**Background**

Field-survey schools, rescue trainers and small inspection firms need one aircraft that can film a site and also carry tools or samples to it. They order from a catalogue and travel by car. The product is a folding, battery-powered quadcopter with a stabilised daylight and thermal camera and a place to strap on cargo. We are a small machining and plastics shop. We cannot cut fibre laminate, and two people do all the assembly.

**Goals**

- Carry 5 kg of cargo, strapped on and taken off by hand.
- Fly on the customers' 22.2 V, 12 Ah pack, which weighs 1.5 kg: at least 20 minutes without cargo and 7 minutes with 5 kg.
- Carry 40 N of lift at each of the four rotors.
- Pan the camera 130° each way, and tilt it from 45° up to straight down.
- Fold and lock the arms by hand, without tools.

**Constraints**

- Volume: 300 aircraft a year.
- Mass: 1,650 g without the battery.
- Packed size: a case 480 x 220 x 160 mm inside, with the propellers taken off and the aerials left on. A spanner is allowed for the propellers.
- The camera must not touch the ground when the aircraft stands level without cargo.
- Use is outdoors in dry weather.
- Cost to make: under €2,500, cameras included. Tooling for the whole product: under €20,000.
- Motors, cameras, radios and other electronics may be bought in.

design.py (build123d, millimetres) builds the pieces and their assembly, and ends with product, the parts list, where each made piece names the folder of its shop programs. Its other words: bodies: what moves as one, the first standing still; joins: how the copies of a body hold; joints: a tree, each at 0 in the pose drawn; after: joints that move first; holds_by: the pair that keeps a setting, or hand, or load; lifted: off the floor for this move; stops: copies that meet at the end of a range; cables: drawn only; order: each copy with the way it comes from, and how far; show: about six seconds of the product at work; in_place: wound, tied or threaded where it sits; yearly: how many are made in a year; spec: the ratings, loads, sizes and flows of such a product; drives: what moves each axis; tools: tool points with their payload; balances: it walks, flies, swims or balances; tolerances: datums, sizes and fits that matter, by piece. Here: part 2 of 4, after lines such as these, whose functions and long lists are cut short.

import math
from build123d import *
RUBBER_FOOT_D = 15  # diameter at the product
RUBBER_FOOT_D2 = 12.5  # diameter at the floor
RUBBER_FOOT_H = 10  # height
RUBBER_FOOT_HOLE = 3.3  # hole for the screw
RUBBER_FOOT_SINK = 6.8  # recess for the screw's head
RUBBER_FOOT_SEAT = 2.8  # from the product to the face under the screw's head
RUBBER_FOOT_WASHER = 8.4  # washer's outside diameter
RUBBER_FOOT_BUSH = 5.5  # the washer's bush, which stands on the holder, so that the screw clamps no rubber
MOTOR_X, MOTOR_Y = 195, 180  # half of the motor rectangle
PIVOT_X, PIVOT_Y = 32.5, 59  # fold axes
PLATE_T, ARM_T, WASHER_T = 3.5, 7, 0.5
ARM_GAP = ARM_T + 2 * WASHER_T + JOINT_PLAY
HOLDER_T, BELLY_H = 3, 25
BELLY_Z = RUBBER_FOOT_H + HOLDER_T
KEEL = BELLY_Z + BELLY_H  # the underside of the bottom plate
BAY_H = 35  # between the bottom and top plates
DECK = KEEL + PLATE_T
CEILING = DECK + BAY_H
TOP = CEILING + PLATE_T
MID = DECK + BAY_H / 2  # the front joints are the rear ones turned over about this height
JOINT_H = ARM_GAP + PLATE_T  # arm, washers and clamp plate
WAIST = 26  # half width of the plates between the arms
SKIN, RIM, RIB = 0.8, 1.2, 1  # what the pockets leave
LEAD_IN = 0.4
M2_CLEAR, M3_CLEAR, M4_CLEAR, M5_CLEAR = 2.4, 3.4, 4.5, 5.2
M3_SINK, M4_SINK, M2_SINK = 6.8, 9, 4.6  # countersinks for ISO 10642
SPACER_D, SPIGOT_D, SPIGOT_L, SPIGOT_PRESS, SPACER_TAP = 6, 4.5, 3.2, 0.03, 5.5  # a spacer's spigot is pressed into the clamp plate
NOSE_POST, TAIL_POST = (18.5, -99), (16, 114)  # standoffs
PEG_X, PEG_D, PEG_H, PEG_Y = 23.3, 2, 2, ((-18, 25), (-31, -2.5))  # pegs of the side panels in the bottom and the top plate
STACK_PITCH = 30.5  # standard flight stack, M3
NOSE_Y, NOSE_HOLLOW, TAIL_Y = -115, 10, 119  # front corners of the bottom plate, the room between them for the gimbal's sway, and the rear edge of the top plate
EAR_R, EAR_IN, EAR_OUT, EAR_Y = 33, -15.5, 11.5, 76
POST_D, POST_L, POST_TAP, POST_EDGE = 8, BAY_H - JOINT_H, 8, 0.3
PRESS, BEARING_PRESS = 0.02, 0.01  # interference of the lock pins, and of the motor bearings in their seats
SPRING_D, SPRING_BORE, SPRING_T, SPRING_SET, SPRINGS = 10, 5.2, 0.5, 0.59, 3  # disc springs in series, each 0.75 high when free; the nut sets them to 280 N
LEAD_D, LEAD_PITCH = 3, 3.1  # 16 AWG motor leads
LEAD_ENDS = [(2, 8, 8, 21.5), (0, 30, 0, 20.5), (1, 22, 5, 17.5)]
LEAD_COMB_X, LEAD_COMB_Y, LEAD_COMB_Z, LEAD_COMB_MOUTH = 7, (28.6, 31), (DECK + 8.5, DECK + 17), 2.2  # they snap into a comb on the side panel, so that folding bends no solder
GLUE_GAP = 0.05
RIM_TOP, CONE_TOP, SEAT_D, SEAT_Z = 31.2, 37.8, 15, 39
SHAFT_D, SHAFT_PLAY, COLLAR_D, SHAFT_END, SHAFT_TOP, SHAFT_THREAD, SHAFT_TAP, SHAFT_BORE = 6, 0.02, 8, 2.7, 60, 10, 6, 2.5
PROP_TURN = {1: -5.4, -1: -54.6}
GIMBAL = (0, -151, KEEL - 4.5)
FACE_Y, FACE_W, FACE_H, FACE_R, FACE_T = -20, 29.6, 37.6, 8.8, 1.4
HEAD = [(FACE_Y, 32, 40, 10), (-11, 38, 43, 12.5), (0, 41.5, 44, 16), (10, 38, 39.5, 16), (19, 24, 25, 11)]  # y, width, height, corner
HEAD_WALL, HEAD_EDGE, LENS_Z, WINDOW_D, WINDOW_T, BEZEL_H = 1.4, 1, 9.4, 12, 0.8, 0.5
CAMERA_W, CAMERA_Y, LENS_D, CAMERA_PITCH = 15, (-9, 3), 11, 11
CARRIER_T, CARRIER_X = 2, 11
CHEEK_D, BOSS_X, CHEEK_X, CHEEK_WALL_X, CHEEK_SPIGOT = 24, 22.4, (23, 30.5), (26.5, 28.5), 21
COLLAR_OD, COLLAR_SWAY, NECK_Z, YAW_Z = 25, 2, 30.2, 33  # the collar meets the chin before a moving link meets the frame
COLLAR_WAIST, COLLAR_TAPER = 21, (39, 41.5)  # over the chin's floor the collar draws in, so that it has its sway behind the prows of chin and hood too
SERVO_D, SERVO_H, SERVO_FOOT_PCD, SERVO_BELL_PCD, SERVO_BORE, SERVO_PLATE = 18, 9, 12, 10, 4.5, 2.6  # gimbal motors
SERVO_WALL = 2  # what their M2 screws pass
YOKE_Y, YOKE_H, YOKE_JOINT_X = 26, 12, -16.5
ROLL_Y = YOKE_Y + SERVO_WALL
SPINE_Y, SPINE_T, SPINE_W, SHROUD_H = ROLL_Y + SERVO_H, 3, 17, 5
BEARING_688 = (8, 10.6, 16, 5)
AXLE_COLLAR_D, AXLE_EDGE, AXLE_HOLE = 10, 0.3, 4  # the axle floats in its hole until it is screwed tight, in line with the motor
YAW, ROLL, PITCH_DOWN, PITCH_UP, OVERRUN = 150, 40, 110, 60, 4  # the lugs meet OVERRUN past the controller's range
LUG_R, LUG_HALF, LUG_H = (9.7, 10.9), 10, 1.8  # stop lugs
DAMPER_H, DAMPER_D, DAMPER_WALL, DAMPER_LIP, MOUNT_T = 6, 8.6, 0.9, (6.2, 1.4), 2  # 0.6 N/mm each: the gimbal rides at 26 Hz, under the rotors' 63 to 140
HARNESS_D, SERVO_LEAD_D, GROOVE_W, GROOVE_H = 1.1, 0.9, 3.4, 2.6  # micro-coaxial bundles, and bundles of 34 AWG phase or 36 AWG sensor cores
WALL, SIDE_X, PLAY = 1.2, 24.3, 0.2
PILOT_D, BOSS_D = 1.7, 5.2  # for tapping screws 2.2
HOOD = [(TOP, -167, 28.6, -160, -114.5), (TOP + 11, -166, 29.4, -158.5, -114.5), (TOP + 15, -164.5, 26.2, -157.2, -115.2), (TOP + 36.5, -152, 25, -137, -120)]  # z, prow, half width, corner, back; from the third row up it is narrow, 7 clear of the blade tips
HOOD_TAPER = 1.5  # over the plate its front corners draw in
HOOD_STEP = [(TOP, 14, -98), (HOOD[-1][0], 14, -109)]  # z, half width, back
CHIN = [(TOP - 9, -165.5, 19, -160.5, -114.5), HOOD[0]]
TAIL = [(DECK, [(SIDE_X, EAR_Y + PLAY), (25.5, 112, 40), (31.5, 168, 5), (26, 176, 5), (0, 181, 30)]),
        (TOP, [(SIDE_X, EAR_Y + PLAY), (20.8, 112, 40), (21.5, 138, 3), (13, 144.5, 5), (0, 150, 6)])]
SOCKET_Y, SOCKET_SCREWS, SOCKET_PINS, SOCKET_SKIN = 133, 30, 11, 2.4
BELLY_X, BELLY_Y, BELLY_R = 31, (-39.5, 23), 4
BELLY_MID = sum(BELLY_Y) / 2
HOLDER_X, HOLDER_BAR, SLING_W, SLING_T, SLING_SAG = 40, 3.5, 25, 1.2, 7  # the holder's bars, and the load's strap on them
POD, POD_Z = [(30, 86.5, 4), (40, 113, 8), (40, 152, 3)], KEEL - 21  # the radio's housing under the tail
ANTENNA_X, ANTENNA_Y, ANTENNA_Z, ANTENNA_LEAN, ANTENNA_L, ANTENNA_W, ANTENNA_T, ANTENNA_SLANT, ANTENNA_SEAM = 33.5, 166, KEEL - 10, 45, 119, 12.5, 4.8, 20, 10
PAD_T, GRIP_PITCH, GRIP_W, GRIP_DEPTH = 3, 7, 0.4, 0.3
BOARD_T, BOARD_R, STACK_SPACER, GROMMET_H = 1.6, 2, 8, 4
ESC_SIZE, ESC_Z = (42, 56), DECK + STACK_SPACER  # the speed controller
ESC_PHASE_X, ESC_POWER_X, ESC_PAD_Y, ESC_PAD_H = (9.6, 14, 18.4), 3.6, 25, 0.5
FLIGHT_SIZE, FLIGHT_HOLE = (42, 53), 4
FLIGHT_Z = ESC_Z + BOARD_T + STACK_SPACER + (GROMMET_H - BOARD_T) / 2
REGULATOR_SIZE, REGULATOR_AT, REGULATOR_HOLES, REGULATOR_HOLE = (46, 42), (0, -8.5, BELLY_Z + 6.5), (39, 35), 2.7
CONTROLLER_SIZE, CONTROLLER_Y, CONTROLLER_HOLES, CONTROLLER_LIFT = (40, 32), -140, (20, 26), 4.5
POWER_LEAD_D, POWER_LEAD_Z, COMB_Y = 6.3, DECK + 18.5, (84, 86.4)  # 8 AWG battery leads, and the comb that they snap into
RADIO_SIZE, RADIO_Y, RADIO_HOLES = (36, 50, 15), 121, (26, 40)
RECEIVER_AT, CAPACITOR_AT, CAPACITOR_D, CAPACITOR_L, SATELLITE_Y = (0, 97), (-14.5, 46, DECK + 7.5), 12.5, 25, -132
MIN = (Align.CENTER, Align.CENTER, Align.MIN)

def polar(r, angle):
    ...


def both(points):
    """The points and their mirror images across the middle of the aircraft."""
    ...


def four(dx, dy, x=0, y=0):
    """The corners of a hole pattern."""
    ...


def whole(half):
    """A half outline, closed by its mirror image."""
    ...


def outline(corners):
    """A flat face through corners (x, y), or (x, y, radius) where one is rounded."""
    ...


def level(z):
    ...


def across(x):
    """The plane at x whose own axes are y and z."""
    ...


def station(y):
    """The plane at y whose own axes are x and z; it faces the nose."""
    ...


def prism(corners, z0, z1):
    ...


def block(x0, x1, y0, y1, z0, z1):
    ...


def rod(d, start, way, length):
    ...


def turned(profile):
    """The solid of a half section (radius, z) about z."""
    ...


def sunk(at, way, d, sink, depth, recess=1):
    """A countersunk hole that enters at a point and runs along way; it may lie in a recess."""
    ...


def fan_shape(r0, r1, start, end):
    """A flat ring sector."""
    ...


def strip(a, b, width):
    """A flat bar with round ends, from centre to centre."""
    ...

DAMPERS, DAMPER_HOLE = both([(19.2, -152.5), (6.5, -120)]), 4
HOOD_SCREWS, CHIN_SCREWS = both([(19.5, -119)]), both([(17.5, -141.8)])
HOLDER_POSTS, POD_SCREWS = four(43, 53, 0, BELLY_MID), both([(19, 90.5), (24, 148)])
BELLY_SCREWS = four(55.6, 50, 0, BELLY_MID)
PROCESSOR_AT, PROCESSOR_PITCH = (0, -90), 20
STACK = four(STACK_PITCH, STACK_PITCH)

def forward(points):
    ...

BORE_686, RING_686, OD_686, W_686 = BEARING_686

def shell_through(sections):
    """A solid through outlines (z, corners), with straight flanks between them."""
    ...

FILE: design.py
def inset(corners, d):
    """The corners of an anticlockwise outline, moved inward by d."""
    out = []
    for k, c in enumerate(corners):
        here = Vector(c[0], c[1])
        a, b = (here - Vector(*corners[k - 1][:2])).normalized(), (Vector(*corners[(k + 1) % len(corners)][:2]) - here).normalized()
        spot = here + (Vector(-a.Y, a.X) + Vector(-b.Y, b.X)) * (d / (1 + a.dot(b)))
        radius = c[2] and max(c[2] - math.copysign(d, a.cross(b).Z), 0.6) if len(c) > 2 else 0
        out.append((spot.X, spot.Y, radius))
    return out


def bosses(places, z0, z1, d=BOSS_D):
    return [rod(d, (x, y, z0), (0, 0, 1), z1 - z0) for x, y in places]


def pilots(places, z, way, depth=6.5):
    return [rod(PILOT_D, (x, y, z), (0, 0, way), depth) for x, y in places]


SIDE_HALF = [(SIDE_X, 31, 8), (38.8, 58.2, 4.5), (36.3, 64.6, 4.5), (25.3, 70.5, 4), (SIDE_X, EAR_Y + 2 * WALL)]
VENT_PITCH, VENT_Y, VENT_ROWS, VENT_TALL = 5.8, -19, (DECK + 2.7, DECK + 7.3, DECK + 11.9), (DECK + 19, 9.5)
SHELF_X, SHELF_Y, SHELF_Z = STACK_PITCH / 2 + 3 + PLAY, (18.5, 26), (DECK + 15.4, DECK + 16.9)  # a shelf between the boards leans on the stack's spacers
FOLD_CLEAR_Y = 23  # beyond it the folded arm lies in the side of the body


def lead_end(phase, sx, sy):
    """Where a motor lead lies on its pad, and the corner at which it turns outward; the comb stands between the two."""
    pad, rise, lean, run = LEAD_ENDS[phase]
    start = Vector(sx * ESC_PHASE_X[pad], sy * ESC_PAD_Y, ESC_Z + BOARD_T + ESC_PAD_H + LEAD_D / 2)
    return start, start + Vector(-sx * math.tan(math.radians(lean)), sy, math.tan(math.radians(rise))) * run


def lead_comb(way):
    """The left one, at the rear (1) or the front (-1) of the speed controller; its notches open upward."""
    ends = [lead_end(phase, 1, way) for phase in range(3)]
    with BuildPart(mode=Mode.PRIVATE) as comb:
        add(block(LEAD_COMB_X, SIDE_X - WALL / 2, way * LEAD_COMB_Y[0], way * LEAD_COMB_Y[1], *LEAD_COMB_Z))
        for pad, corner in ends:
            with BuildSketch(Plane(pad, x_dir=Vector(0, 0, 1).cross(corner - pad), z_dir=corner - pad)):
                Circle(LEAD_D / 2 + 0.05)
                Rectangle(LEAD_COMB_MOUTH, 2 * LEAD_D, align=(Align.CENTER, Align.MIN))
            extrude(amount=(corner - pad).length, mode=Mode.SUBTRACT)
    return comb.part


def side_panel():
    """The left one. Its sleeves slip over the two posts, and pegs hold its waist in both plates; each end steps round a clamp plate."""
    plan = whole(forward(SIDE_HALF[::-1]) + SIDE_HALF)
    low, high, notch = DECK + JOINT_H + PLAY, CEILING - JOINT_H - PLAY, 8
    vents = []
    for k in range(10):
        for row, z in enumerate(VENT_ROWS):
            y = VENT_Y + VENT_PITCH * (k + row % 2 / 2)
            if y < 29:
                vents += [[(y - 1.7, z), (y + 1.7, z), (y, z + 3.4)], [(y + 1.2, z + 3.4), (y + VENT_PITCH / 2, z), (y + 4.6, z + 3.4)]]
        y, (z, h) = VENT_Y + VENT_PITCH * (k - 1.5), VENT_TALL
        if y < FOLD_CLEAR_Y - 4:
            vents += [[(y - 1.8, z), (y + 1.8, z), (y, z + h)], [(y + 1.1, z + h), (y + VENT_PITCH / 2, z), (y + 4.7, z + h)]]
    louvres = [[(y, z + 5.5), (y + 6, z), (y + 8, z), (y + 2, z + 5.5)] for y in (35, 40, 45) for z in (DECK + 2, DECK + 9)]
    combs = [lead_comb(way) for way in (1, -1)]
    pegs = [Plane((PEG_X, y, z), z_dir=(0, 0, way)) * turned([(0, -3), (PEG_D / 2, -3), (PEG_D / 2, PEG_H - LEAD_IN), (PEG_D / 2 - LEAD_IN, PEG_H), (0, PEG_H)])
            for row, z, way in zip(PEG_Y, (DECK, CEILING), (-1, 1)) for y in row]
    with BuildPart() as panel:
        with BuildSketch(level(DECK)):
            add(outline(plan))
            add(outline(inset(plan, WALL)), mode=Mode.SUBTRACT)
            with Locations((PIVOT_X, PIVOT_Y), (PIVOT_X, -PIVOT_Y)):
                Circle(POST_D / 2 + 1.3)
                Circle(POST_D / 2 + PLAY, mode=Mode.SUBTRACT)
            Rectangle(2 * PIVOT_X, 2 * EAR_Y, align=(Align.MIN, Align.CENTER), mode=Mode.INTERSECT)
        extrude(amount=BAY_H - PLAY)
        add([block(0, 60, -80, -31, DECK, low), block(0, 60, -32, -FOLD_CLEAR_Y, DECK, DECK + ARM_GAP),
             block(0, 60, 31, 80, high, CEILING), block(0, 60, FOLD_CLEAR_Y, 32, CEILING - ARM_GAP, CEILING)], mode=Mode.SUBTRACT)
        add([block(0, 60, 30.5, 53.5, high - notch, CEILING), block(0, 60, -53.5, -LEAD_COMB_Y[1], DECK, low + notch)], mode=Mode.SUBTRACT)  # ways for the motor leads
        with BuildSketch(across(SIDE_X - 3)):
            add([outline(v) for v in vents + louvres])
        extrude(amount=16, mode=Mode.SUBTRACT)
        add(combs)
        add(pegs)
        add(prism([(SIDE_X, -SHELF_Y[1]), (SIDE_X, SHELF_Y[1]), (SHELF_X, SHELF_Y[0], 2), (SHELF_X, -SHELF_Y[0], 2)], *SHELF_Z))
    return panel.part


def make_left_side_panel():
    return side_panel()


def make_right_side_panel():
    left = side_panel()
    with BuildPart() as panel:
        add(mirror(left, Plane.YZ, mode=Mode.PRIVATE))
        with BuildSketch(across(-SIDE_X)):  # frame and opening for a USB-C plug
            with Locations((0, FLIGHT_Z + BOARD_T + 1.6)):
                Rectangle(19, 15)
        extrude(amount=WALL)
        with BuildSketch(across(-SIDE_X)):
            with Locations((0, FLIGHT_Z + BOARD_T + 1.6)):
                RectangleRounded(13, 7.5, 3)
        extrude(amount=WALL, mode=Mode.SUBTRACT)
    return panel.part


def sleeves(post, z0, z1, wall_x):
    """Sleeves round a pair of standoffs, each tied to the wall, and their bores."""
    x, y = post
    solid = bosses(both([post]), z0, z1, SPACER_D + 2 * PLAY + 2) + [block(side * x, side * wall_x, y - 1, y + 1, z0, z1) for side in (1, -1)]
    return solid, bosses(both([post]), DECK, CEILING, SPACER_D + 2 * PLAY)


SCOOP, SCOOP_Z = [(SIDE_X - 0.5, -89), (31, -89), (30.5, -80, 3), (SIDE_X - 0.5, -76.6)], (DECK + 1, DECK + 24.5)


def make_nose_housing():
    """Its front is hollowed for the swing of the yaw arm; an air inlet stands out on each side."""
    plan = whole([(11.5, NOSE_Y + NOSE_HOLLOW, 20), (SIDE_X, NOSE_Y + 0.8, 1.5), (SIDE_X, -EAR_Y + 2 * WALL)])
    solid, bores = sleeves(NOSE_POST, DECK, CEILING - PLAY, SIDE_X - 0.5)
    duct = [(SIDE_X - 2, -87.6), (SIDE_X, -87.6), (SIDE_X, -90), (29.7, -90), (29.2, -80.8, 2), (SIDE_X - 0.5, -78.2), (SIDE_X - 2, -78.2)]
    with BuildPart() as nose:
        with BuildSketch(level(DECK)):
            add(outline(plan))
            add(outline(inset(plan, WALL)), mode=Mode.SUBTRACT)
            add(outline(whole([(40, -EAR_Y - PLAY), (40, 0)])), mode=Mode.SUBTRACT)
        extrude(amount=BAY_H - PLAY)
        add(solid)
        add(bores, mode=Mode.SUBTRACT)
        for side in (1, -1):
            add(prism([(side * p[0], *p[1:]) for p in SCOOP], *SCOOP_Z))
            add(prism([(side * p[0], *p[1:]) for p in duct], SCOOP_Z[0] + WALL, SCOOP_Z[1] - WALL), mode=Mode.SUBTRACT)
    return nose.part


def socket_plan(grow=0):
    """The XT90's keyed outline: one end square, one bevelled."""
    w, h = 10.5 + grow, 5.2 + grow
    return [(w, -h, 0.5), (w, h, 0.5), (3 - w, h, 1), (-w, h - 3, 1), (-w, 3 - h, 1), (3 - w, -h, 1)]


def make_tail_housing():
    """Open to the front and to the bottom plate; its roof runs on under the top plate."""
    outer = [(z, whole(half)) for z, half in TAIL]
    between = lambda z: [(a[0] + (b[0] - a[0]) * (z - DECK) / (TOP - DECK), a[1] + (b[1] - a[1]) * (z - DECK) / (TOP - DECK), *b[2:]) for a, b in zip(outer[0][1], outer[1][1])]
    room = shell_through([(z, [(x, y if y > 100 else EAR_Y - 1, r) for x, y, r in inset(between(z), WALL + 0.2)]) for z in (DECK - 1, TOP - SOCKET_SKIN)])
    solid, bores = sleeves(TAIL_POST, CEILING - 14, CEILING - PLAY, 20.6)
    with BuildPart() as tail:
        add(shell_through(outer))
        add(room.cut(block(-40, 40, 0, TAIL_Y + PLAY + WALL, CEILING - PLAY - 1.1, TOP), block(-40, 40, 151, 200, DECK - 2, DECK + WALL)), mode=Mode.SUBTRACT)
        add(block(-40, 40, 0, TAIL_Y + PLAY, CEILING - PLAY, TOP + 1), mode=Mode.SUBTRACT)
        add(solid)
        add(bores, mode=Mode.SUBTRACT)
        with BuildSketch(station(COMB_Y[1])):  # the comb takes the battery leads' weight off their solder; the thin cables pass under it
            add(outline(whole([(SIDE_X - WALL, POWER_LEAD_Z - POWER_LEAD_D / 2 - 1), (SIDE_X - WALL, POWER_LEAD_Z + POWER_LEAD_D / 2 + 2.5)])))
            with Locations(*both([(SOCKET_PINS / 2, POWER_LEAD_Z)])):
                Circle(POWER_LEAD_D / 2 + 0.05, mode=Mode.SUBTRACT)
                Rectangle(POWER_LEAD_D - 0.8, POWER_LEAD_D, align=(Align.CENTER, Align.MAX), mode=Mode.SUBTRACT)
        extrude(amount=COMB_Y[1] - COMB_Y[0])
        add(prism([(x, y + SOCKET_Y, r) for x, y, r in socket_plan(PLAY)], CEILING, TOP + 1), mode=Mode.SUBTRACT)
        add([sunk((x, y, TOP), (0, 0, -1), M3_CLEAR, M3_SINK, 3) for x, y in both([(SOCKET_SCREWS / 2, SOCKET_Y)])], mode=Mode.SUBTRACT)
    return tail.part


def hood_plan(row):
    z, prow, half, corner, back = row
    return whole([(0, prow, 9 if row is HOOD[-1] else 38), (half - HOOD_TAPER * (z > TOP), corner, 3.5), (half + 0.2, back, 2.5)])


def hood_step(d=0):
    return shell_through([(z - d * (z > TOP) - (z == TOP) * bool(d), whole([(half - d, -126, 1), (half - d, back - d * 1.1, 3)])) for z, half, back in HOOD_STEP])


def make_hood():
    """Covers the gimbal's dampers and controller, and carries the satellite receiver under its roof."""
    inner = [(row[0] - WALL * (row is HOOD[-1]), inset(hood_plan(row), WALL + 0.1)) for row in HOOD]
    with BuildPart() as hood:
        add(shell_through([(row[0], hood_plan(row)) for row in HOOD]))
        add(hood_step())
        add([shell_through(inner), hood_step(WALL)], mode=Mode.SUBTRACT)
        add(bosses(HOOD_SCREWS, TOP, TOP + 8) + [block(x - 1.2, x + 1.2, y, HOOD[0][4] - 0.7, TOP, TOP + 8) for x, y in HOOD_SCREWS])
        add(pilots(HOOD_SCREWS, TOP, 1, 7), mode=Mode.SUBTRACT)
    return hood.part


def make_chin():
    """Closes the hood from below, round the gimbal's collar."""
    floor = CHIN[0][0]
    rows = [CHIN[0], (CEILING - 1, -166.6, 26.6, -160.3, -114.5), CHIN[1]]
    inner = [(floor + WALL, inset(hood_plan((floor, -165.8, 20.8, -160.4, -114.5)), WALL + 0.2)), (CEILING - 0.6, inset(hood_plan(rows[1]), WALL - 0.1)), (TOP, inset(hood_plan(rows[2]), WALL + 0.1))]
    with BuildPart() as chin:
        add(shell_through([(row[0], hood_plan(row)) for row in rows]))
        add(shell_through(inner), mode=Mode.SUBTRACT)
        add(block(-WAIST - 0.4, WAIST + 0.4, -120, -100, CEILING, TOP), mode=Mode.SUBTRACT)
        add(bosses(CHIN_SCREWS, floor - 2, CEILING) + bosses(HOOD_SCREWS, floor + 0.8, CEILING))
        add(rod(COLLAR_OD + 2 * COLLAR_SWAY, (0, GIMBAL[1], floor - 1), (0, 0, 1), 5), mode=Mode.SUBTRACT)
        add(pilots(CHIN_SCREWS, CEILING, -1, 6.7) + bosses(HOOD_SCREWS, floor - 1, CEILING, M2_CLEAR + 0.1) + bosses(HOOD_SCREWS, floor - 1, CEILING - 3.5, 4.6), mode=Mode.SUBTRACT)
        add(bosses(DAMPERS, CEILING - DAMPER_LIP[1] - 0.4, CEILING, DAMPER_LIP[0] + 0.8), mode=Mode.SUBTRACT)
    return chin.part


REGULATOR_SCREWS = four(*REGULATOR_HOLES, *REGULATOR_AT[:2])


BELLY_SCREW_Z = KEEL - 2.8

def make_belly_housing():
    """Holds the regulators. It is screwed to the load holder, and slides off the holder's posts with it; the posts take every landing."""
    plan = whole([(BELLY_X, BELLY_Y[0], BELLY_R), (BELLY_X, BELLY_Y[1], BELLY_R)])
    floor = BELLY_Z + WALL
    with BuildPart() as belly:
        add(prism(plan, BELLY_Z, KEEL))
        fillet(belly.edges().group_by(Axis.Z)[-1] + belly.edges().group_by(Axis.Z)[0], 2)
        add([prism(inset(plan, WALL), floor, KEEL - 2), prism(whole([(SIDE_X - 0.5, BELLY_Y[0] + 2.6, 2), (SIDE_X - 0.5, BELLY_Y[1] - 2.6, 2)]), floor, KEEL)], mode=Mode.SUBTRACT)
        add(bosses(BELLY_SCREWS, floor - 0.2, KEEL - 1.5, 4.6) + bosses(BELLY_SCREWS, BELLY_SCREW_Z - 2, KEEL - 1.5, 5.8) + bosses(REGULATOR_SCREWS, floor - 0.2, REGULATOR_AT[2]))
        add(bosses(HOLDER_POSTS, BELLY_Z, KEEL, SPACER_D + 2 * PLAY) + pilots(REGULATOR_SCREWS, REGULATOR_AT[2], -1, 5.6), mode=Mode.SUBTRACT)
        add(bosses(BELLY_SCREWS, BELLY_Z, KEEL, M2_CLEAR) + bosses(BELLY_SCREWS, BELLY_SCREW_Z, KEEL, 4.2), mode=Mode.SUBTRACT)
        with BuildSketch(Plane.YZ):  # air slot in each flank
            with Locations((-5, BELLY_Z + 8.5)):
                SlotOverall(13, 3, rotation=90)
        extrude(amount=BELLY_X, both=True, mode=Mode.SUBTRACT)
        with BuildSketch(station(BELLY_Y[1])):  # air slots high in the rear wall, out of the spray
            with Locations((0, KEEL - 9)):
                with GridLocations(5, 0, 7, 1):
                    SlotOverall(10, 2.4, rotation=90)
        extrude(amount=WALL, mode=Mode.SUBTRACT)
    return belly.part


from_belly = lambda places: [(x, y - BELLY_MID) for x, y in places]


def make_load_holder():
    """Lies under the belly, on four posts and four feet, with a bar on each side for the load's strap."""
    (x, y), bar, rail = from_belly(HOLDER_POSTS)[0], SLING_W / 2 + 0.5 + HOLDER_BAR, BELLY_X - 4.5
    corner = [(rail, 3.5, 4), (rail, y - 7.5, 2), (x - 7.5, y - 7.5, 6), (x - 7.5, y + 7.5, 6), (BELLY_X, y + 7.5, 6), (BELLY_X, bar, 2), (HOLDER_X, bar, 3)]
    with BuildPart() as holder:
        with BuildSketch():
            add(outline(whole(forward(corner) + corner[::-1])))
            with Locations(*both([(HOLDER_X - HOLDER_BAR - 1.5, 0)])):
                RectangleRounded(3, SLING_W + 1, 0.5, mode=Mode.SUBTRACT)
            with Locations(*from_belly(HOLDER_POSTS)):
                Circle(M3_CLEAR / 2, mode=Mode.SUBTRACT)
            with Locations(*from_belly(BELLY_SCREWS)):
                Circle(1, mode=Mode.SUBTRACT)  # tapped M2
        extrude(amount=HOLDER_T)
    return holder.part


def make_load_strap():
    outer, inner = HOLDER_X + SLING_T, HOLDER_X - HOLDER_BAR - SLING_T
    with BuildPart() as strap:
        with BuildSketch(Plane.XZ):
            with BuildLine():
                ThreePointArc((-outer, 0), (0, -SLING_SAG), (outer, 0))
                Line((outer, 0), (inner, SLING_T))
                ThreePointArc((inner, SLING_T), (0, 2 * SLING_T - SLING_SAG), (-inner, SLING_T))
                Line((-inner, SLING_T), (-outer, 0))
            make_face()
            add(outline(whole([(inner, -SLING_T / 2), (inner, HOLDER_T)])), mode=Mode.SUBTRACT)
            with Locations(*both([(HOLDER_X - HOLDER_BAR / 2, HOLDER_T / 2)])):
                RectangleRounded(outer - inner, HOLDER_T + 2 * SLING_T, SLING_T)
                Rectangle(HOLDER_BAR, HOLDER_T, mode=Mode.SUBTRACT)
        extrude(amount=SLING_W / 2, both=True)
    return strap.part


POD_SCREW_Z = KEEL - 4.7
SMA_D = 6.35  # SMA thread, 1/4-36


def make_radio_housing():
    plan, rear = whole(POD), POD[-1][1]
    with BuildPart() as pod:
        add(prism(plan, POD_Z, KEEL))
        fillet(pod.edges().group_by(Axis.Z)[0], 1.5)
        add([prism(inset(plan, WALL), POD_Z + WALL, KEEL - 1.2), prism(whole([(SIDE_X, POD[0][1] + WALL, 2), (SIDE_X + 2, rear - WALL, 2)]), POD_Z + WALL, KEEL)], mode=Mode.SUBTRACT)
        add(bosses(POD_SCREWS, POD_SCREW_Z, KEEL) + [block(x - 1.5, x + 1.5, y, rear - 0.7 if y > RADIO_Y else POD[0][1] + 0.7, POD_SCREW_Z, KEEL) for x, y in POD_SCREWS])
        add(bosses(POD_SCREWS, POD_SCREW_Z, KEEL, M2_CLEAR) + bosses(POD_SCREWS, POD_Z, POD_SCREW_Z, 4.4), mode=Mode.SUBTRACT)  # screwed on from below, through its floor
        add([rod(SMA_D + 0.25, (x, rear + 1, ANTENNA_Z), (0, -1, 0), WALL + 1) for x in (ANTENNA_X, -ANTENNA_X)], mode=Mode.SUBTRACT)
        with BuildSketch(station(POD[0][1] - 1)):  # air notches in the front edge
            with Locations((0, POD_Z)):
                with GridLocations(8, 0, 7, 1):
                    SlotOverall(12, 3.2, rotation=90)
        extrude(amount=-5, mode=Mode.SUBTRACT)
        with BuildSketch(level(POD_Z)):  # grille under the radio's fins
            with Locations((0, RADIO_Y)):
                with GridLocations(7, 0, 9, 1):
                    SlotOverall(44, 4, rotation=90)
        extrude(amount=WALL, mode=Mode.SUBTRACT)
    return pod.part


def make_capacitor_saddle():
    """About the capacitor's axis; it is bonded to the bottom plate."""
    with BuildPart() as saddle:
        add(block(-5.5, 5.5, 7, CAPACITOR_L - 3, KEEL + SKIN - CAPACITOR_AT[2], -1.5))
        add(rod(CAPACITOR_D + 0.06, (0, 0, 0), (0, 1, 0), CAPACITOR_L), mode=Mode.SUBTRACT)
    return saddle.part


REAR_PAD = whole([(0, 66.5), (3.6, 67.5, 1), (5, 70.5, 1), (9, 67, 3), (25, 27, 12), (25, 9, 8), (15, -15, 2), (6, -15, 1.5), (3.8, -10, 3), (4.5, 0, 1), (13.5, 2.5, 0.8), (6, 9.5, 1.5), (8, 17, 3), (5.8, 23, 5), (2, 53, 1.5)])
FRONT_PAD = whole([(0, -87, 3), (12.5, -79, 4), (20, -49, 10), (22, -37, 4), (16, -29.5, 3), (5.5, -29.5, 1), (4, -35, 2), (12, -42, 3), (10.5, -51, 3), (4.8, -69, 3)])


def tread(face):
    """The lines of the tread, as (start, end), a little short of the pad's edge."""
    inner, lines = offset(face, -1.2, mode=Mode.PRIVATE), []
    for way in (1, -1):
        for k in range(-14, 14):
            cut = inner & Edge.make_line((-40, GRIP_PITCH * 1.4 * k - 40 * way), (40, GRIP_PITCH * 1.4 * k + 40 * way))
            lines += [(e @ 0, e @ 1) for e in (cut.edges() if cut else []) if e.length > 3]
    return lines


def battery_pad(corners):
    face = outline(corners)
    lines = tread(face)
    with BuildPart() as pad:
        extrude(face, amount=PAD_T)
        with BuildSketch(level(PAD_T)):
            for a, b in lines:
                with Locations((a + b) / 2):
                    Rectangle((b - a).length, GRIP_W, rotation=math.degrees(math.atan2(b.Y - a.Y, b.X - a.X)))
        extrude(amount=-GRIP_DEPTH, mode=Mode.SUBTRACT)
    return pad.part


def make_rear_battery_pad():
    return battery_pad(REAR_PAD)


def make_front_battery_pad():
    return battery_pad(FRONT_PAD)


# ======== Gimbal, about the centre of its head: three direct drives with hollow shafts
FOOT_SCREWS = [polar(SERVO_FOOT_PCD / 2, 60 + 120 * k) for k in range(3)]
BELL_SCREWS = [polar(SERVO_BELL_PCD / 2, 60 + 120 * k) for k in range(3)]
# Each motor's foot lies on its plane, with the bell along z; the harness leaves between two screws, along x
YAW_SEAT = Plane((0, 0, YAW_Z + SERVO_H), x_dir=(0, 1, 0), z_dir=(0, 0, -1))
ROLL_SEAT = Plane((0, SPINE_Y, 0), x_dir=(0, 0, 1), z_dir=(0, -1, 0))
ROLL_BELL = Plane((0, SPINE_Y, 0), x_dir=(1, 0, 0), z_dir=(0, -1, 0))
PITCH_SEAT = Plane((CHEEK_WALL_X[0], 0, 0), x_dir=(0, 1, 0), z_dir=(-1, 0, 0))
MOUNT_Z = TOP + DAMPER_H - GIMBAL[2]
CONTROLLER_SCREWS = four(*CONTROLLER_HOLES, 0, CONTROLLER_Y - GIMBAL[1])
from_gimbal = lambda places: [(x, y - GIMBAL[1]) for x, y in places]


def foot_holes(seat):
    return [seat * sunk((x, y, -SERVO_WALL), (0, 0, 1), M2_CLEAR, M2_SINK, SERVO_WALL + 0.1, 1.4) for x, y in FOOT_SCREWS] + [seat * rod(SERVO_BORE + 0.6, (0, 0, -4), (0, 0, 1), 4.1)]


def bell_holes(seat):
    return [seat * sunk((x, y, SERVO_H + SERVO_WALL), (0, 0, -1), M2_CLEAR, M2_SINK, SERVO_WALL + 0.1, 1.4) for x, y in BELL_SCREWS] + [seat * rod(SERVO_BORE, (0, 0, SERVO_H - 0.1), (0, 0, 1), 4)]


def lug(plane, angle, height, half=LUG_HALF):
    return Solid.extrude(plane * fan_shape(*LUG_R, angle - half, angle + half), plane.z_dir * height)


def lug_track(plane, start, end):
    spare = LUG_HALF + OVERRUN
    return Solid.extrude(plane * fan_shape(SERVO_D / 2, LUG_R[1] + 0.3, start - spare, end + spare), plane.z_dir * (LUG_H + 0.3))


def groove(plane, path):
    """A slot for the harness along a path in the plane."""
    with BuildSketch(mode=Mode.PRIVATE) as slot:
        add([strip(a, b, GROOVE_H) for a, b in zip(path, path[1:])])
    return Solid.extrude(plane.offset(-GROOVE_W / 2) * slot.sketch.face(), plane.z_dir * GROOVE_W)


# The harness's way, as corners that are bent round: (y, z) down the yaw arm, and (x, y) along the yoke
SPINE_WAY = [(-0.3, YAW_Z + 5), (-0.3, NECK_Z + 0.6), (SPINE_Y - 6.5, NECK_Z + 0.6), (SPINE_Y + 2.4, 21.5), (SPINE_Y + 2.4, -0.3)]
YOKE_WAY = [(-0.3, ROLL_Y + 3), (-0.3, YOKE_Y - 0.2), (13, YOKE_Y - 0.2), (CHEEK_WALL_X[1] - 0.1, 8.3), (CHEEK_WALL_X[1] - 0.1, -0.3)]


def make_gimbal_base():
    """The collar that holds the yaw motor, and the plate that stands on the dampers."""
    r, waist, seat, top = COLLAR_OD / 2, COLLAR_WAIST / 2, YAW_Z + SERVO_H, MOUNT_Z + MOUNT_T
    (x, front), (tail, rear) = from_gimbal(DAMPERS)[::2]
    with BuildPart() as base:
        with BuildSketch(level(MOUNT_Z)):
            add(outline(whole([(x + 4.3, front - 4.3, 4.2), (x + 4.3, 14, 6), (tail + 4, rear + 4, 4)])))
            Circle(waist - 0.1)
            with Locations(*from_gimbal(DAMPERS)):
                Circle(DAMPER_HOLE / 2, mode=Mode.SUBTRACT)
            with Locations(*from_gimbal(CHIN_SCREWS)):
                Circle(2.6, mode=Mode.SUBTRACT)  # lets the chin's screws through
            with Locations((0, 19)):
                SlotOverall(12, 8, mode=Mode.SUBTRACT)
        extrude(amount=MOUNT_T)
        add(turned([(0, YAW_Z + 0.5), (r, YAW_Z + 0.5, 0.5), (r, COLLAR_TAPER[0]), (waist, COLLAR_TAPER[1]), (waist, top), (0, top)]))
        add(turned([(0, YAW_Z), (SERVO_D / 2 + 0.4, YAW_Z), (SERVO_D / 2 + 0.4, seat - 2.2), (SERVO_D / 2 + 0.1, seat - 1.8), (SERVO_D / 2 + 0.1, seat), (0, seat)]), mode=Mode.SUBTRACT)
        add(rod(COLLAR_WAIST - 2 * WALL, (0, 0, seat + SERVO_WALL), (0, 0, 1), 20), mode=Mode.SUBTRACT)
        add(bosses(CONTROLLER_SCREWS, top - MOUNT_T, top + CONTROLLER_LIFT, 4.6))
        add(pilots(CONTROLLER_SCREWS, top + CONTROLLER_LIFT, -1, 5.6), mode=Mode.SUBTRACT)
        add(foot_holes(YAW_SEAT) + [lug_track(level(YAW_Z + 0.4), 90 - YAW, 90 + YAW)], mode=Mode.SUBTRACT)
    return base.part


def make_yaw_arm():
    """From under the yaw motor back and down to the roll motor."""
    back, shroud = SPINE_Y + SPINE_T, Plane((0, SPINE_Y, 0), x_dir=(0, 0, 1), z_dir=(0, -1, 0))
    with BuildPart() as arm:
        with BuildSketch(Plane.YZ):
            add(outline([(0, NECK_Z - 0.2), (16, NECK_Z - 0.2), (SPINE_Y - 5, NECK_Z - 2, 9), (SPINE_Y - 3.5, 10), (SPINE_Y, 10), (SPINE_Y, 0), (back, 0), (back, YAW_Z, 12), (0, YAW_Z)]))
        extrude(amount=SPINE_W / 2, both=True)
        add(rod(COLLAR_OD - 0.6, (0, 0, NECK_Z - 0.2), (0, 0, 1), YAW_Z - NECK_Z + 0.2))
        add(shroud * turned([(0, -SPINE_T), (9.5, -SPINE_T), (12, 0), (12, SHROUD_H), (0, SHROUD_H)]))
        add(shroud * turned([(0, 0), (SERVO_D / 2 + 0.1, 0), (SERVO_D / 2 + 0.1, 1.8), (SERVO_D / 2 + 0.4, 2.2), (SERVO_D / 2 + 0.4, 9), (0, 9)]), mode=Mode.SUBTRACT)
        add(lug(level(YAW_Z), 90, LUG_H))
        add(lug_track(Plane((0, SPINE_Y - SHROUD_H, 0), x_dir=(0, 0, -1), z_dir=(0, 1, 0)), -ROLL, ROLL), mode=Mode.SUBTRACT)
        add(bell_holes(YAW_SEAT) + foot_holes(ROLL_SEAT), mode=Mode.SUBTRACT)
        add(groove(Plane.YZ, [(0.5, YAW_Z - 1), (2, NECK_Z + 0.6), *SPINE_WAY[2:4], (SPINE_Y + 2.4, 2), (SPINE_Y + 1, 0.5)]), mode=Mode.SUBTRACT)
        add(block(-GROOVE_W / 2, GROOVE_W / 2, 10, SPINE_Y - 11, NECK_Z - 5, NECK_Z), mode=Mode.SUBTRACT)
    return arm.part


def cheek(side):
    """The round end of a yoke arm, with the spigot that takes its cap."""
    x0, x1, r = CHEEK_X[0], CHEEK_WALL_X[1], CHEEK_D / 2
    return Plane(z_dir=(side, 0, 0), origin=(0, 0, 0)) * turned([(0, x0), (r, x0), (r, x1 - 1), (CHEEK_SPIGOT / 2, x1 - 1), (CHEEK_SPIGOT / 2, x1), (0, x1)])


YOKE_SIDE = [(13, YOKE_Y, 4), (23.8, 14.3, 4), (23.8, 8), (27.2, 8), (27.2, 16, 6)]
YOKE_SCREWS = [(YOKE_Y + 2.9, 3.2), (YOKE_Y + 2.9, -3.2)]


def make_roll_yoke():
    """Carries the pitch motor in the left cheek; the right arm screws to its other end."""
    rear, back = YOKE_Y + 5.6, Plane((0, ROLL_Y, 0), x_dir=(0, 0, -1), z_dir=(0, 1, 0))
    plan = [(YOKE_JOINT_X, YOKE_Y), *YOKE_SIDE, (14.5, YOKE_Y + 3.6, 6), (9.6, YOKE_Y + 3.6), (9.6, ROLL_Y), (-9.6, ROLL_Y), (-9.6, rear), (YOKE_JOINT_X, rear)]
    pocket = PITCH_SEAT * turned([(0, 0), (SERVO_D / 2 + 0.1, 0), (SERVO_D / 2 + 0.1, 1.8), (SERVO_D / 2 + 0.4, 2.2), (SERVO_D / 2 + 0.4, 4), (0, 4)])
    with BuildPart() as yoke:
        add(prism(plan, -YOKE_H / 2, YOKE_H / 2))
        add([rod(2 * LUG_R[1] + 0.4, (0, YOKE_Y, 0), (0, 1, 0), SERVO_WALL), cheek(1)])
        add([lug(back, 0, SERVO_H - SHROUD_H + LUG_H), lug(across(CHEEK_X[0]), 0, -LUG_H)])
        add(lug(back, 0, SERVO_H - SHROUD_H - 0.4, half=35))  # braces the roll stop up to the shroud
        add([pocket] + bell_holes(ROLL_BELL) + foot_holes(PITCH_SEAT), mode=Mode.SUBTRACT)
        add([rod(PILOT_D, (YOKE_JOINT_X, y, z), (1, 0, 0), 5.8) for y, z in YOKE_SCREWS], mode=Mode.SUBTRACT)
        add(groove(Plane.XY, [(0.4, ROLL_Y - 0.8), (2, YOKE_Y - 0.2), *YOKE_WAY[2:4], (YOKE_WAY[3][0], 2), (CHEEK_WALL_X[0] + 0.8, 0.4)]), mode=Mode.SUBTRACT)
    return yoke.part


def make_yoke_arm():
    """The right cheek, which carries the pitch axle."""
    x = -YOKE_JOINT_X
    plan = [(x, YOKE_Y + 5.6), (x, YOKE_Y - 3.6), *YOKE_SIDE[1:], (x + 2, YOKE_Y - 0.4), (x + 2, YOKE_Y + 5.6)]
    with BuildPart() as arm:
        add(prism([(-p[0], *p[1:]) for p in plan], -YOKE_H / 2, YOKE_H / 2))
        add(cheek(-1))
        add([rod(CHEEK_SPIGOT - 3, (-CHEEK_X[0] - SERVO_WALL, 0, 0), (-1, 0, 0), 6), rod(AXLE_HOLE, (-CHEEK_X[0], 0, 0), (-1, 0, 0), SERVO_WALL)], mode=Mode.SUBTRACT)
        add([rod(M2_CLEAR + 0.1, (-x, y, z), (-1, 0, 0), 3) for y, z in YOKE_SCREWS], mode=Mode.SUBTRACT)
    return arm.part


AXLE_R, AXLE_BACK = (BEARING_688[0] + BEARING_PRESS / 2) / 2, BOSS_X - CHEEK_X[0]
AXLE = [(AXLE_R - AXLE_EDGE, BEARING_688[3]), (AXLE_R, BEARING_688[3] - AXLE_EDGE), (AXLE_R, 0), (AXLE_COLLAR_D / 2, 0), (AXLE_COLLAR_D / 2, AXLE_BACK)]
PITCH_SEAT_D = BEARING_688[2] + GLUE_GAP


def make_pitch_axle():
    """From the face that its bearing lies on; tapped M3 right through."""
    with BuildPart() as axle:
        add(turned([(1.5, AXLE_BACK), (1.5, BEARING_688[3])] + AXLE))
    return axle.part


def make_cheek_cap():
    r, h = CHEEK_D / 2, CHEEK_X[1] - CHEEK_WALL_X[1] + 1
    with BuildPart() as cap:
        add(turned([(CHEEK_SPIGOT / 2 + 0.1, 0), (r, 0), (r, h, 1.5), (0, h), (0, h - 1), (CHEEK_SPIGOT / 2 + 0.1, h - 1, 0.4)]))
    return cap.part


def head_body(wall=0):
    rows = [(y - wall * (y > 15), w - 2 * wall * (1 + 0.3 * (y > 5)), h - 2 * wall * (1 + 0.3 * (y > 5)), r - wall * (1 + 0.3 * (y > 5))) for y, w, h, r in HEAD]
    return Solid.make_loft([(station(y) * outline(whole([(w / 2, -h / 2, r), (w / 2, h / 2, r)]))).outer_wire() for y, w, h, r in rows])


def face_plan(grow=0):
    return outline(whole([(FACE_W / 2 + grow, -FACE_H / 2 - grow, FACE_R + grow), (FACE_W / 2 + grow, FACE_H / 2 + grow, FACE_R + grow)]))


def make_head_shell():
    """Open at the face. The pitch motor's bell screws into its left boss; a bearing sits in the right one, which is bored to size."""
    bell_x, seat_y = CHEEK_WALL_X[0] - SERVO_H, CAMERA_Y[1] + CARRIER_T
    _, _, outside, width = BEARING_688
    outer, room = head_body(), head_body(HEAD_WALL).cut(block(-30, 30, FACE_Y - 1, FACE_Y + FACE_T + 1.2, -30, 30))
    posts = [rod(4.8, (x, seat_y, 0), (0, 1, 0), 10.8) for x in (CARRIER_X, -CARRIER_X)]
    with BuildPart() as head:
        add(outer)
        fillet(head.faces().sort_by(Axis.Y)[0].edges(), HEAD_EDGE)
        add(room, mode=Mode.SUBTRACT)
        add([rod(CHEEK_D, (side * (bell_x - SERVO_WALL), 0, 0), (side, 0, 0), BOSS_X - bell_x + SERVO_WALL) for side in (1, -1)] + posts)
        extrude(station(FACE_Y) * face_plan(0.1), amount=-FACE_T, mode=Mode.SUBTRACT)
        extrude(station(FACE_Y) * face_plan(-0.9), amount=-FACE_T - 2, mode=Mode.SUBTRACT)
        add([rod(SERVO_D + 0.5, (bell_x, 0, 0), (1, 0, 0), 6), rod(PITCH_SEAT_D, (width - BOSS_X, 0, 0), (-1, 0, 0), 6), rod(outside - 1.2, (-12, 0, 0), (-1, 0, 0), 8).cut(*posts)], mode=Mode.SUBTRACT)
        add(bell_holes(PITCH_SEAT) + [lug_track(across(BOSS_X - LUG_H - 0.2), -PITCH_DOWN, PITCH_UP)], mode=Mode.SUBTRACT)
        add([rod(PILOT_D, (x, seat_y, 0), (0, 1, 0), 6) for x in (CARRIER_X, -CARRIER_X)], mode=Mode.SUBTRACT)
    return head.part


def make_face_plate():
    with BuildPart() as face:
        extrude(face_plan(), amount=FACE_T)
        with Locations((0, LENS_Z, FACE_T), (0, -LENS_Z, FACE_T)):
            Cylinder(WINDOW_D / 2 + 1.2, BEZEL_H, align=MIN)  # a bezel round each window
        with Locations((0, LENS_Z, FACE_T + BEZEL_H), (0, -LENS_Z, FACE_T + BEZEL_H)):
            CounterBoreHole(WINDOW_D / 2 - 1, WINDOW_D / 2 + 0.3, BEZEL_H + WINDOW_T - 0.2)
        with BuildSketch(level(FACE_T)):  # a crescent on each side of each window
            with Locations((0, LENS_Z), (0, -LENS_Z)):
                for middle in (0, 180):
                    add(fan_shape(9, 10.6, middle - 30, middle + 30))
        extrude(amount=-0.5, mode=Mode.SUBTRACT)
    return face.part


CAMERA_SCREWS = [(side * CAMERA_PITCH / 2, z + math.copysign(2.5, z)) for z in (LENS_Z, -LENS_Z) for side in (1, -1)]


def make_camera_carrier():
    with BuildPart() as carrier:
        with BuildSketch():
            RectangleRounded(CAMERA_W + 2, 2 * LENS_Z + CAMERA_W - 2, 3)
            SlotOverall(2 * CARRIER_X + 5, 6)
            with Locations((CARRIER_X, 0), (-CARRIER_X, 0)):
                Circle(M2_CLEAR / 2, mode=Mode.SUBTRACT)
        extrude(amount=CARRIER_T)
        add([sunk((x, z, 0), (0, 0, 1), M2_CLEAR, M2_SINK, 3) for x, z in CAMERA_SCREWS], mode=Mode.SUBTRACT)
    return carrier.part


def make_gimbal_motor_foot():
    """Foot, angle sensor, bearing tube and stator."""
    with BuildPart() as foot:
        add(turned([(3, 0), (SERVO_D / 2, 0), (SERVO_D / 2, SERVO_PLATE), (4.4, SERVO_PLATE), (4.4, 3), (7, 3), (7, 6), (3, 6)]))
        add(bosses(FOOT_SCREWS, 0, SERVO_PLATE, 2), mode=Mode.SUBTRACT)
    return foot.part


def make_gimbal_motor_bell():
    """Bell, magnets and hollow shaft."""
    under = SERVO_H - SERVO_PLATE
    with BuildPart() as bell:
        add(turned([(SERVO_BORE / 2, 0.3), (2.95, 0.3), (2.95, under), (7.2, under), (7.2, 2.9), (SERVO_D / 2, 2.9), (SERVO_D / 2, SERVO_H), (SERVO_BORE / 2, SERVO_H)]))
        add(bosses(BELL_SCREWS, under, SERVO_H, 2), mode=Mode.SUBTRACT)
    return bell.part


def make_gimbal_damper():
    (lip, lip_h), neck, top, r, w = DAMPER_LIP, DAMPER_HOLE / 2, DAMPER_H + MOUNT_T, DAMPER_D / 2, DAMPER_WALL
    with BuildPart() as damper:
        add(turned([(1, -PLATE_T - lip_h), (neck, -PLATE_T - lip_h), (lip / 2, -PLATE_T - 0.4), (lip / 2, -PLATE_T), (neck, -PLATE_T), (neck, 0), (r, 0, 2.2), (r, DAMPER_H, 2.2), (neck, DAMPER_H), (neck, top),
                    (lip / 2, top), (lip / 2, top + 0.4), (neck, top + lip_h), (1, top + lip_h), (1, DAMPER_H - w), (r - w, DAMPER_H - w, 2.2 - w), (r - w, w, 2.2 - w), (1, w)]))
    return damper.part


def camera(side):
    """Its back on z = 0 and its lens along z; the two tapped holes lie toward side."""
    depth, reach = CAMERA_Y[1] - CAMERA_Y[0], CAMERA_Y[1] - FACE_Y - FACE_T - 0.3
    with BuildPart() as module:
        with BuildSketch():
            RectangleRounded(CAMERA_W, CAMERA_W, 2)
        extrude(amount=depth)
        add(turned([(0, depth), (LENS_D / 2 + 1, depth), (LENS_D / 2 + 1, depth + 3), (LENS_D / 2, depth + 3), (LENS_D / 2, reach), (4.2, reach), (2.6, reach - 1.4), (0, reach - 0.8)]))
        add(bosses([(x, z - side * LENS_Z) for x, z in CAMERA_SCREWS if z * side > 0], 0, 4, 2), mode=Mode.SUBTRACT)
    return module.part


def make_daylight_camera():
    return camera(1)


def make_thermal_camera():
    return camera(-1)


def make_camera_window():
    with BuildPart() as window:
        Cylinder(WINDOW_D / 2, WINDOW_T, align=MIN)
    return window.part


def module(size, holes, hole, parts):
    """A board with its parts (x, y, width, length, height); a negative height lies underneath."""
    with BuildPart() as board:
        with BuildSketch():
            RectangleRounded(*size, BOARD_R)
            if holes:
                with Locations(*holes):
                    Circle(hole / 2, mode=Mode.SUBTRACT)
        extrude(amount=BOARD_T)
        if parts:
            add([block(x - w / 2, x + w / 2, y - n / 2, y + n / 2, BOARD_T * (h > 0), BOARD_T * (h > 0) + h) for x, y, w, n, h in parts])
    return board.part


def make_head_sensor():
    return module((12, 12), [], 0, [(0, 2, 3, 3, 0.9), (0, -3.5, 8, 3, 1.8)])


def make_speed_controller():
    switches = [(x, y, 5, 6, -1) for x in (-8.7, -2.9, 2.9, 8.7) for y in (-22, -14.5, -7, 7, 14.5, 22)]
    pads = [(side * x, way * ESC_PAD_Y, 3.6, 5, ESC_PAD_H) for x in ESC_PHASE_X for side in (1, -1) for way in (1, -1)] + [(side * ESC_POWER_X, ESC_PAD_Y, 5.6, 5, ESC_PAD_H) for side in (1, -1)]
    chips = [(side * 16.5, way * 5, 5, 5, 1) for side in (1, -1) for way in (1, -1)]
    return module(ESC_SIZE, STACK, 3.2, switches + pads + chips + [(0, -ESC_PAD_Y, 10, 4.4, 2.9)])


def finned(width, length, base, height, pitch):
    with BuildPart() as sink:
        Box(width, length, height, align=MIN)
        with Locations((0, 0, base)):
            with GridLocations(pitch, 0, int(width / pitch), 1):
                Box(pitch * 0.6, length, height, align=MIN, mode=Mode.SUBTRACT)
    return sink.part


def make_speed_controller_sink():
    return finned(22, 38, 1.5, 5, 3)


def make_flight_controller():
    return module(FLIGHT_SIZE, STACK, FLIGHT_HOLE, [])


def make_regulator_board():
    return module(REGULATOR_SIZE, four(*REGULATOR_HOLES), REGULATOR_HOLE, [])


def make_gimbal_controller():
    parts = [(0, 3, 7, 7, 1.4), *[(x, -4.5, 5, 5, 1) for x in (-14, 14)], (14, 4, 5, 5, 1), (0, 13.5, 12, 4.2, 2.9), (0, -6, 10, 4.2, 2.9), (-16.5, 5, 4.2, 8, 2.9)]
    with BuildPart() as board:
        add(module(CONTROLLER_SIZE, four(*CONTROLLER_HOLES), M2_CLEAR + 0.1, parts))
        add(block(-5, 5, -CONTROLLER_SIZE[1] / 2, -8.5, 0, BOARD_T), mode=Mode.SUBTRACT)  # the harness comes up here
    return board.part


PROCESSOR_SIZE = (26, 26, 13)


def make_image_processor():
    w, n, h = PROCESSOR_SIZE
    with BuildPart() as unit:
        add(finned(w, n, h - 5, h, 3.2))
        add(bosses(four(PROCESSOR_PITCH, PROCESSOR_PITCH), 0, 5, 2), mode=Mode.SUBTRACT)
    return unit.part


def make_video_radio():
    """Its mounting face on z = 0, the fins along y."""
    w, n, h = RADIO_SIZE
    with BuildPart() as unit:
        add(finned(w, n, h - 5, h, 3.4))
        add([rod(3.6, (side * w / 2, -8, 5), (side, 0, 0), 3) for side in (1, -1)])
        add(bosses(four(*RADIO_HOLES), 0, 5, 2), mode=Mode.SUBTRACT)
    return unit.part


def make_control_receiver():
    return module((12, 19), [], 0, [(0, 1, 9, 11, 1.8), (0, -7.3, 7, 3.6, 2.4)])


def make_satellite_receiver():
    """The patch antenna's face on z = 0, the board below it."""
    with BuildPart() as unit:
        add([prism(whole([(9, -9, 1.5), (9, 9, 1.5)]), -4, 0), prism(whole([(11, -11, 2), (11, 11, 2)]), -5.2, -4), block(-7, 7, -8, 4, -7.6, -5.2), block(-4, 4, 6.5, 10.7, -8.1, -5.2)])
    return unit.part


def make_capacitor():
    r = CAPACITOR_D / 2
    with BuildPart() as can:
        add(turned([(0, 0), (r, 0, 0.6), (r, 2), (r - 0.5, 2.8), (r, 3.6), (r, CAPACITOR_L, 0.8), (0, CAPACITOR_L)]))
    return can.part


SOCKET_H, SOCKET_WELL, SOCKET_PIN_D, SOCKET_CUP = 15, 11, 4.5, 6


def make_battery_socket():
    """XT90E-M, from its mouth down."""
    with BuildPart() as socket:
        add(prism(socket_plan(), -SOCKET_H, 0))
        with BuildSketch(level(-SOCKET_SKIN)):
            SlotOverall(37, 10)
            with Locations(*both([(SOCKET_SCREWS / 2, 0)])):
                Circle(1.5, mode=Mode.SUBTRACT)
        extrude(amount=-4)
        add([prism(socket_plan(-0.8), -SOCKET_WELL, 0)] + bosses(both([(SOCKET_PINS / 2, 0)]), -SOCKET_H, 0, SOCKET_PIN_D), mode=Mode.SUBTRACT)
    return socket.part


def make_socket_pin():
    with BuildPart() as pin:
        add(turned([(0, -SOCKET_H - SOCKET_CUP), (SOCKET_PIN_D / 2, -SOCKET_H - SOCKET_CUP), (SOCKET_PIN_D / 2, -1.5, 1.2), (0, -1.5)]))
    return pin.part


JACK_L = 9.5


def make_antenna_jack():
    """SMA bulkhead jack, from the face that bears inside the wall."""
    with BuildPart() as jack:
        add(turned([(0, -8), (1.9, -8), (1.9, -2), (SMA_D / 2, -2), (SMA_D / 2, JACK_L), (0, JACK_L)]))
        with BuildSketch():
            RegularPolygon(4, 6, major_radius=False, rotation=30)
        extrude(amount=-2)
    return jack.part


def make_jack_nut():
    return nut(SMA_D, 8, 1.8)


ANTENNA_NECK = ANTENNA_Y - (POD[-1][1] - WALL + JACK_L)  # from the jack's end to the knuckle


def blade_antenna(side):
    """About its knuckle. The SMA nut points along -y, and the blade leans back; its tip rises toward side."""
    lean = Plane((0, 0, 0), x_dir=(1, 0, 0), z_dir=(0, *polar(1, ANTENNA_LEAN)))
    with BuildPart() as antenna:
        with BuildSketch(lean):
            SlotOverall(ANTENNA_W, ANTENNA_T)
        extrude(amount=ANTENNA_L + 5)
        split(bisect_by=Plane(lean.location * Pos(0, 0, ANTENNA_L) * Rot(0, -side * ANTENNA_SLANT, 0)), keep=Keep.BOTTOM)
        with BuildSketch(lean.offset(ANTENNA_SEAM)):  # the seam between blade and foot
            SlotOverall(ANTENNA_W + 1, ANTENNA_T + 1)
            SlotOverall(ANTENNA_W - 0.6, ANTENNA_T - 0.6, mode=Mode.SUBTRACT)
        extrude(amount=0.5, mode=Mode.SUBTRACT)
        Cylinder(4.8, ANTENNA_W + 0.4, rotation=(0, 90, 0))
        add(rod(9, (0, 0, 0), (0, -1, 0), ANTENNA_NECK + 5))
        add(rod(SMA_D, (0, -ANTENNA_NECK, 0), (0, -1, 0), 5), mode=Mode.SUBTRACT)
    return antenna.part


def make_left_antenna():
    return blade_antenna(1)


def make_right_antenna():
    return blade_antenna(-1)


def make_stack_grommet():
    lip = (GROMMET_H - BOARD_T) / 2
    with BuildPart() as grommet:
        add(turned([(1.5, 0), (3, 0), (3, lip), (FLIGHT_HOLE / 2, lip), (FLIGHT_HOLE / 2, GROMMET_H - lip), (3, GROMMET_H - lip), (3, GROMMET_H), (1.5, GROMMET_H)]))
    return grommet.part


# ======== Standard parts
def ring(bore, outside, height):
    with BuildPart() as piece:
        Cylinder(outside / 2, height, align=MIN)
        Cylinder(bore / 2, height, align=MIN, mode=Mode.SUBTRACT)
    return piece.part


def screw(d, length, head, top, key):
    """A shank under a head (half section from the shank's edge to the axis), with a hexagon socket."""
    with BuildPart() as piece:
        add(turned([(0, -length), (0.39 * d, -length), (d / 2, 0.11 * d - length), *head, (0, top)]))
        with BuildSketch(level(top)):
            RegularPolygon(key / 2, 6, major_radius=False)
        extrude(amount=-0.4 * d, mode=Mode.SUBTRACT)
    return piece.part


def button_screw(d, length):
    r, k = 0.95 * d, 0.55 * d
    return screw(d, length, [(d / 2, 0), (r, 0), (r, 0.15 * k), (0.75 * r, 0.8 * k, d / 2), (0.45 * r, k)], k, 0.64 * d)


def sunk_screw(d, length):
    return screw(d, length, [(d / 2, -0.62 * d), (1.12 * d, 0)], 0, 0.64 * d)


def cap_screw(d, length):
    return screw(d, length, [(d / 2, 0), (0.95 * d, 0), (0.95 * d, d, 0.2)], d, 0.75 * d)

def tapping_screw(length):
    with BuildPart() as piece:
        add(turned([(0, -length), (0.2, -length), (1.1, 1.76 - length), (1.1, 0), (2.1, 0), (2.1, 1.83, 0.9), (0, 1.83)]))
        with Locations((0, 0, 1.83)):
            Box(2.2, 0.5, 2, mode=Mode.SUBTRACT)
            Box(0.5, 2.2, 2, mode=Mode.SUBTRACT)
    return piece.part


def nut(d, flats, height, collar=0):
    corner, c = flats / math.sqrt(3), 0.06 * flats
    with BuildPart() as piece:
        with BuildSketch():
            RegularPolygon(flats / 2, 6, major_radius=False)
        extrude(amount=height)
        add(turned([(0, 0), (flats / 2 - 0.05, 0), (corner + 0.1, c + 0.1), (corner + 0.1, height - c - 0.1), (flats / 2 - 0.05, height), (0, height)]), mode=Mode.INTERSECT)
        if collar:
            add(turned([(0, height), (0.47 * flats, height), (0.47 * flats, height + collar, 0.8), (0, height + collar)]))
        Cylinder(d / 2, height + collar, align=MIN, mode=Mode.SUBTRACT)
    return piece.part


PIVOT_SCREW_L = 8


def make_pivot_screw():
    return screw(4, PIVOT_SCREW_L, [(2, 0), (5, 0), (5, 1.2, 0.6)], 1.2, 2.5)


def make_disc_spring():
    with BuildPart() as disc:
        add(turned([(SPRING_D / 2, 0), (SPRING_D / 2, SPRING_T), (SPRING_BORE / 2, SPRING_SET), (SPRING_BORE / 2, SPRING_SET - SPRING_T)]))
    return disc.part


def make_rubber_foot_foot():
    with BuildPart() as foot:
        with Locations((0, 0, -RUBBER_FOOT_H / 2)):
            Cone(RUBBER_FOOT_D2 / 2, RUBBER_FOOT_D / 2, RUBBER_FOOT_H)
        fillet(foot.edges().group_by(Axis.Z)[0], 0.08 * RUBBER_FOOT_H + 0.3)
        with Locations((0, 0, -RUBBER_FOOT_H / 2)):
            Cylinder(RUBBER_FOOT_HOLE / 2, RUBBER_FOOT_H, mode=Mode.SUBTRACT)
        with Locations((0, 0, -(RUBBER_FOOT_H + RUBBER_FOOT_SEAT) / 2)):
            Cylinder(RUBBER_FOOT_SINK / 2, RUBBER_FOOT_H - RUBBER_FOOT_SEAT, mode=Mode.SUBTRACT)
        with Locations((0, 0, 0.5 - RUBBER_FOOT_SEAT)):
            Cylinder(RUBBER_FOOT_WASHER / 2, 1, mode=Mode.SUBTRACT)  # the washer and its bush, moulded in
        with Locations((0, 0, -RUBBER_FOOT_SEAT / 2)):
            Cylinder(RUBBER_FOOT_BUSH / 2, RUBBER_FOOT_SEAT, mode=Mode.SUBTRACT)
    return foot.part


def make_rubber_foot_washer():
    with BuildPart() as washer:
        with Locations((0, 0, 0.5 - RUBBER_FOOT_SEAT)):
            Cylinder(RUBBER_FOOT_WASHER / 2, 1)
        with Locations((0, 0, -RUBBER_FOOT_SEAT / 2)):
            Cylinder(RUBBER_FOOT_BUSH / 2, RUBBER_FOOT_SEAT)
            Cylinder(RUBBER_FOOT_HOLE / 2, RUBBER_FOOT_SEAT, mode=Mode.SUBTRACT)
    return washer.part


def make_preload_ring():
    with BuildPart() as piece:
        Torus(SHAFT_D / 2 + 0.5, 0.5)
    return piece.part


RACE_PLAY = 0.02


def make_motor_bearing_inner():
    return ring(BORE_686, RING_686, W_686)


def make_motor_bearing_outer():
    return ring(RING_686 + RACE_PLAY, OD_686, W_686)


def make_pitch_bearing_inner():
    return ring(*BEARING_688[:2], BEARING_688[3])


def make_pitch_bearing_outer():
    return ring(BEARING_688[1] + RACE_PLAY, *BEARING_688[2:])


def make_stack_spacer():
    return ring(3.2, SPACER_D, STACK_SPACER)


def make_holder_post():
    return ring(3, SPACER_D, BELLY_H)


def make_stack_foot():
    return ring(3, SPACER_D, STACK_SPACER)


def make_standoff():
    return ring(3, SPACER_D, BAY_H)


RETAINER_T = 0.8


def make_retaining_washer():
    return ring(3.2, 9, RETAINER_T)


def make_propeller_nut():
    return nut(6, 10, 5.2, 1.8)


def make_stud_nut():
    return nut(5, 8, 4.7, 1.5)


def make_stack_nut():
    return nut(3, 5.5, 2.4, 1.6)


# ======== Places
CORNERS = [(1, 1), (-1, 1), (1, -1), (-1, -1)]  # rear left, rear right, front left, front right
CORNER_NAMES = ["rear left", "rear right", "front left", "front right"]
OVER = Rot(180, 0, 0)
ARM_TOP = {1: CEILING - WASHER_T, -1: DECK + WASHER_T + ARM_T}
OUTER_Z, ARM_FACE_Z, CLAMP_Z = TOP - MID, BAY_H / 2 - WASHER_T - ARM_T, BAY_H / 2 - JOINT_H  # from mid height: the plate's outer face, the arm's and the clamp plate's inner faces
HEADINGS = [math.degrees(math.atan2(sy * (MOTOR_Y - PIVOT_Y), sx * (MOTOR_X - PIVOT_X))) for sx, sy in CORNERS]
ENDS = [Pos(0, 0, MID), Pos(0, 0, MID) * OVER]  # the rear and the front pair of joints
# On each fold axis at mid height: x along the arm, z toward the lever
FOLDS = [Pos(sx * PIVOT_X, sy * PIVOT_Y, MID) * Rot(0, 0, a) * Rot(90 - 90 * sy, 0, 0) for (sx, sy), a in zip(CORNERS, HEADINGS)]
ARMS = {hand: [Pos(sx * PIVOT_X, sy * PIVOT_Y, ARM_TOP[sy] - ARM_T) * Rot(0, 0, a) for (sx, sy), a in zip(CORNERS, HEADINGS) if sx * sy == hand] for hand in (1, -1)}
MOTORS = [Pos(sx * MOTOR_X, sy * MOTOR_Y, ARM_TOP[sy]) * Rot(0, 0, a) for (sx, sy), a in zip(CORNERS, HEADINGS)]
PROPELLERS = {hand: [Pos(sx * MOTOR_X, sy * MOTOR_Y, ARM_TOP[sy] + SEAT_Z) * Rot(0, 0, PROP_TURN[hand]) for sx, sy in CORNERS if sx * sy == hand] for hand in (1, -1)}
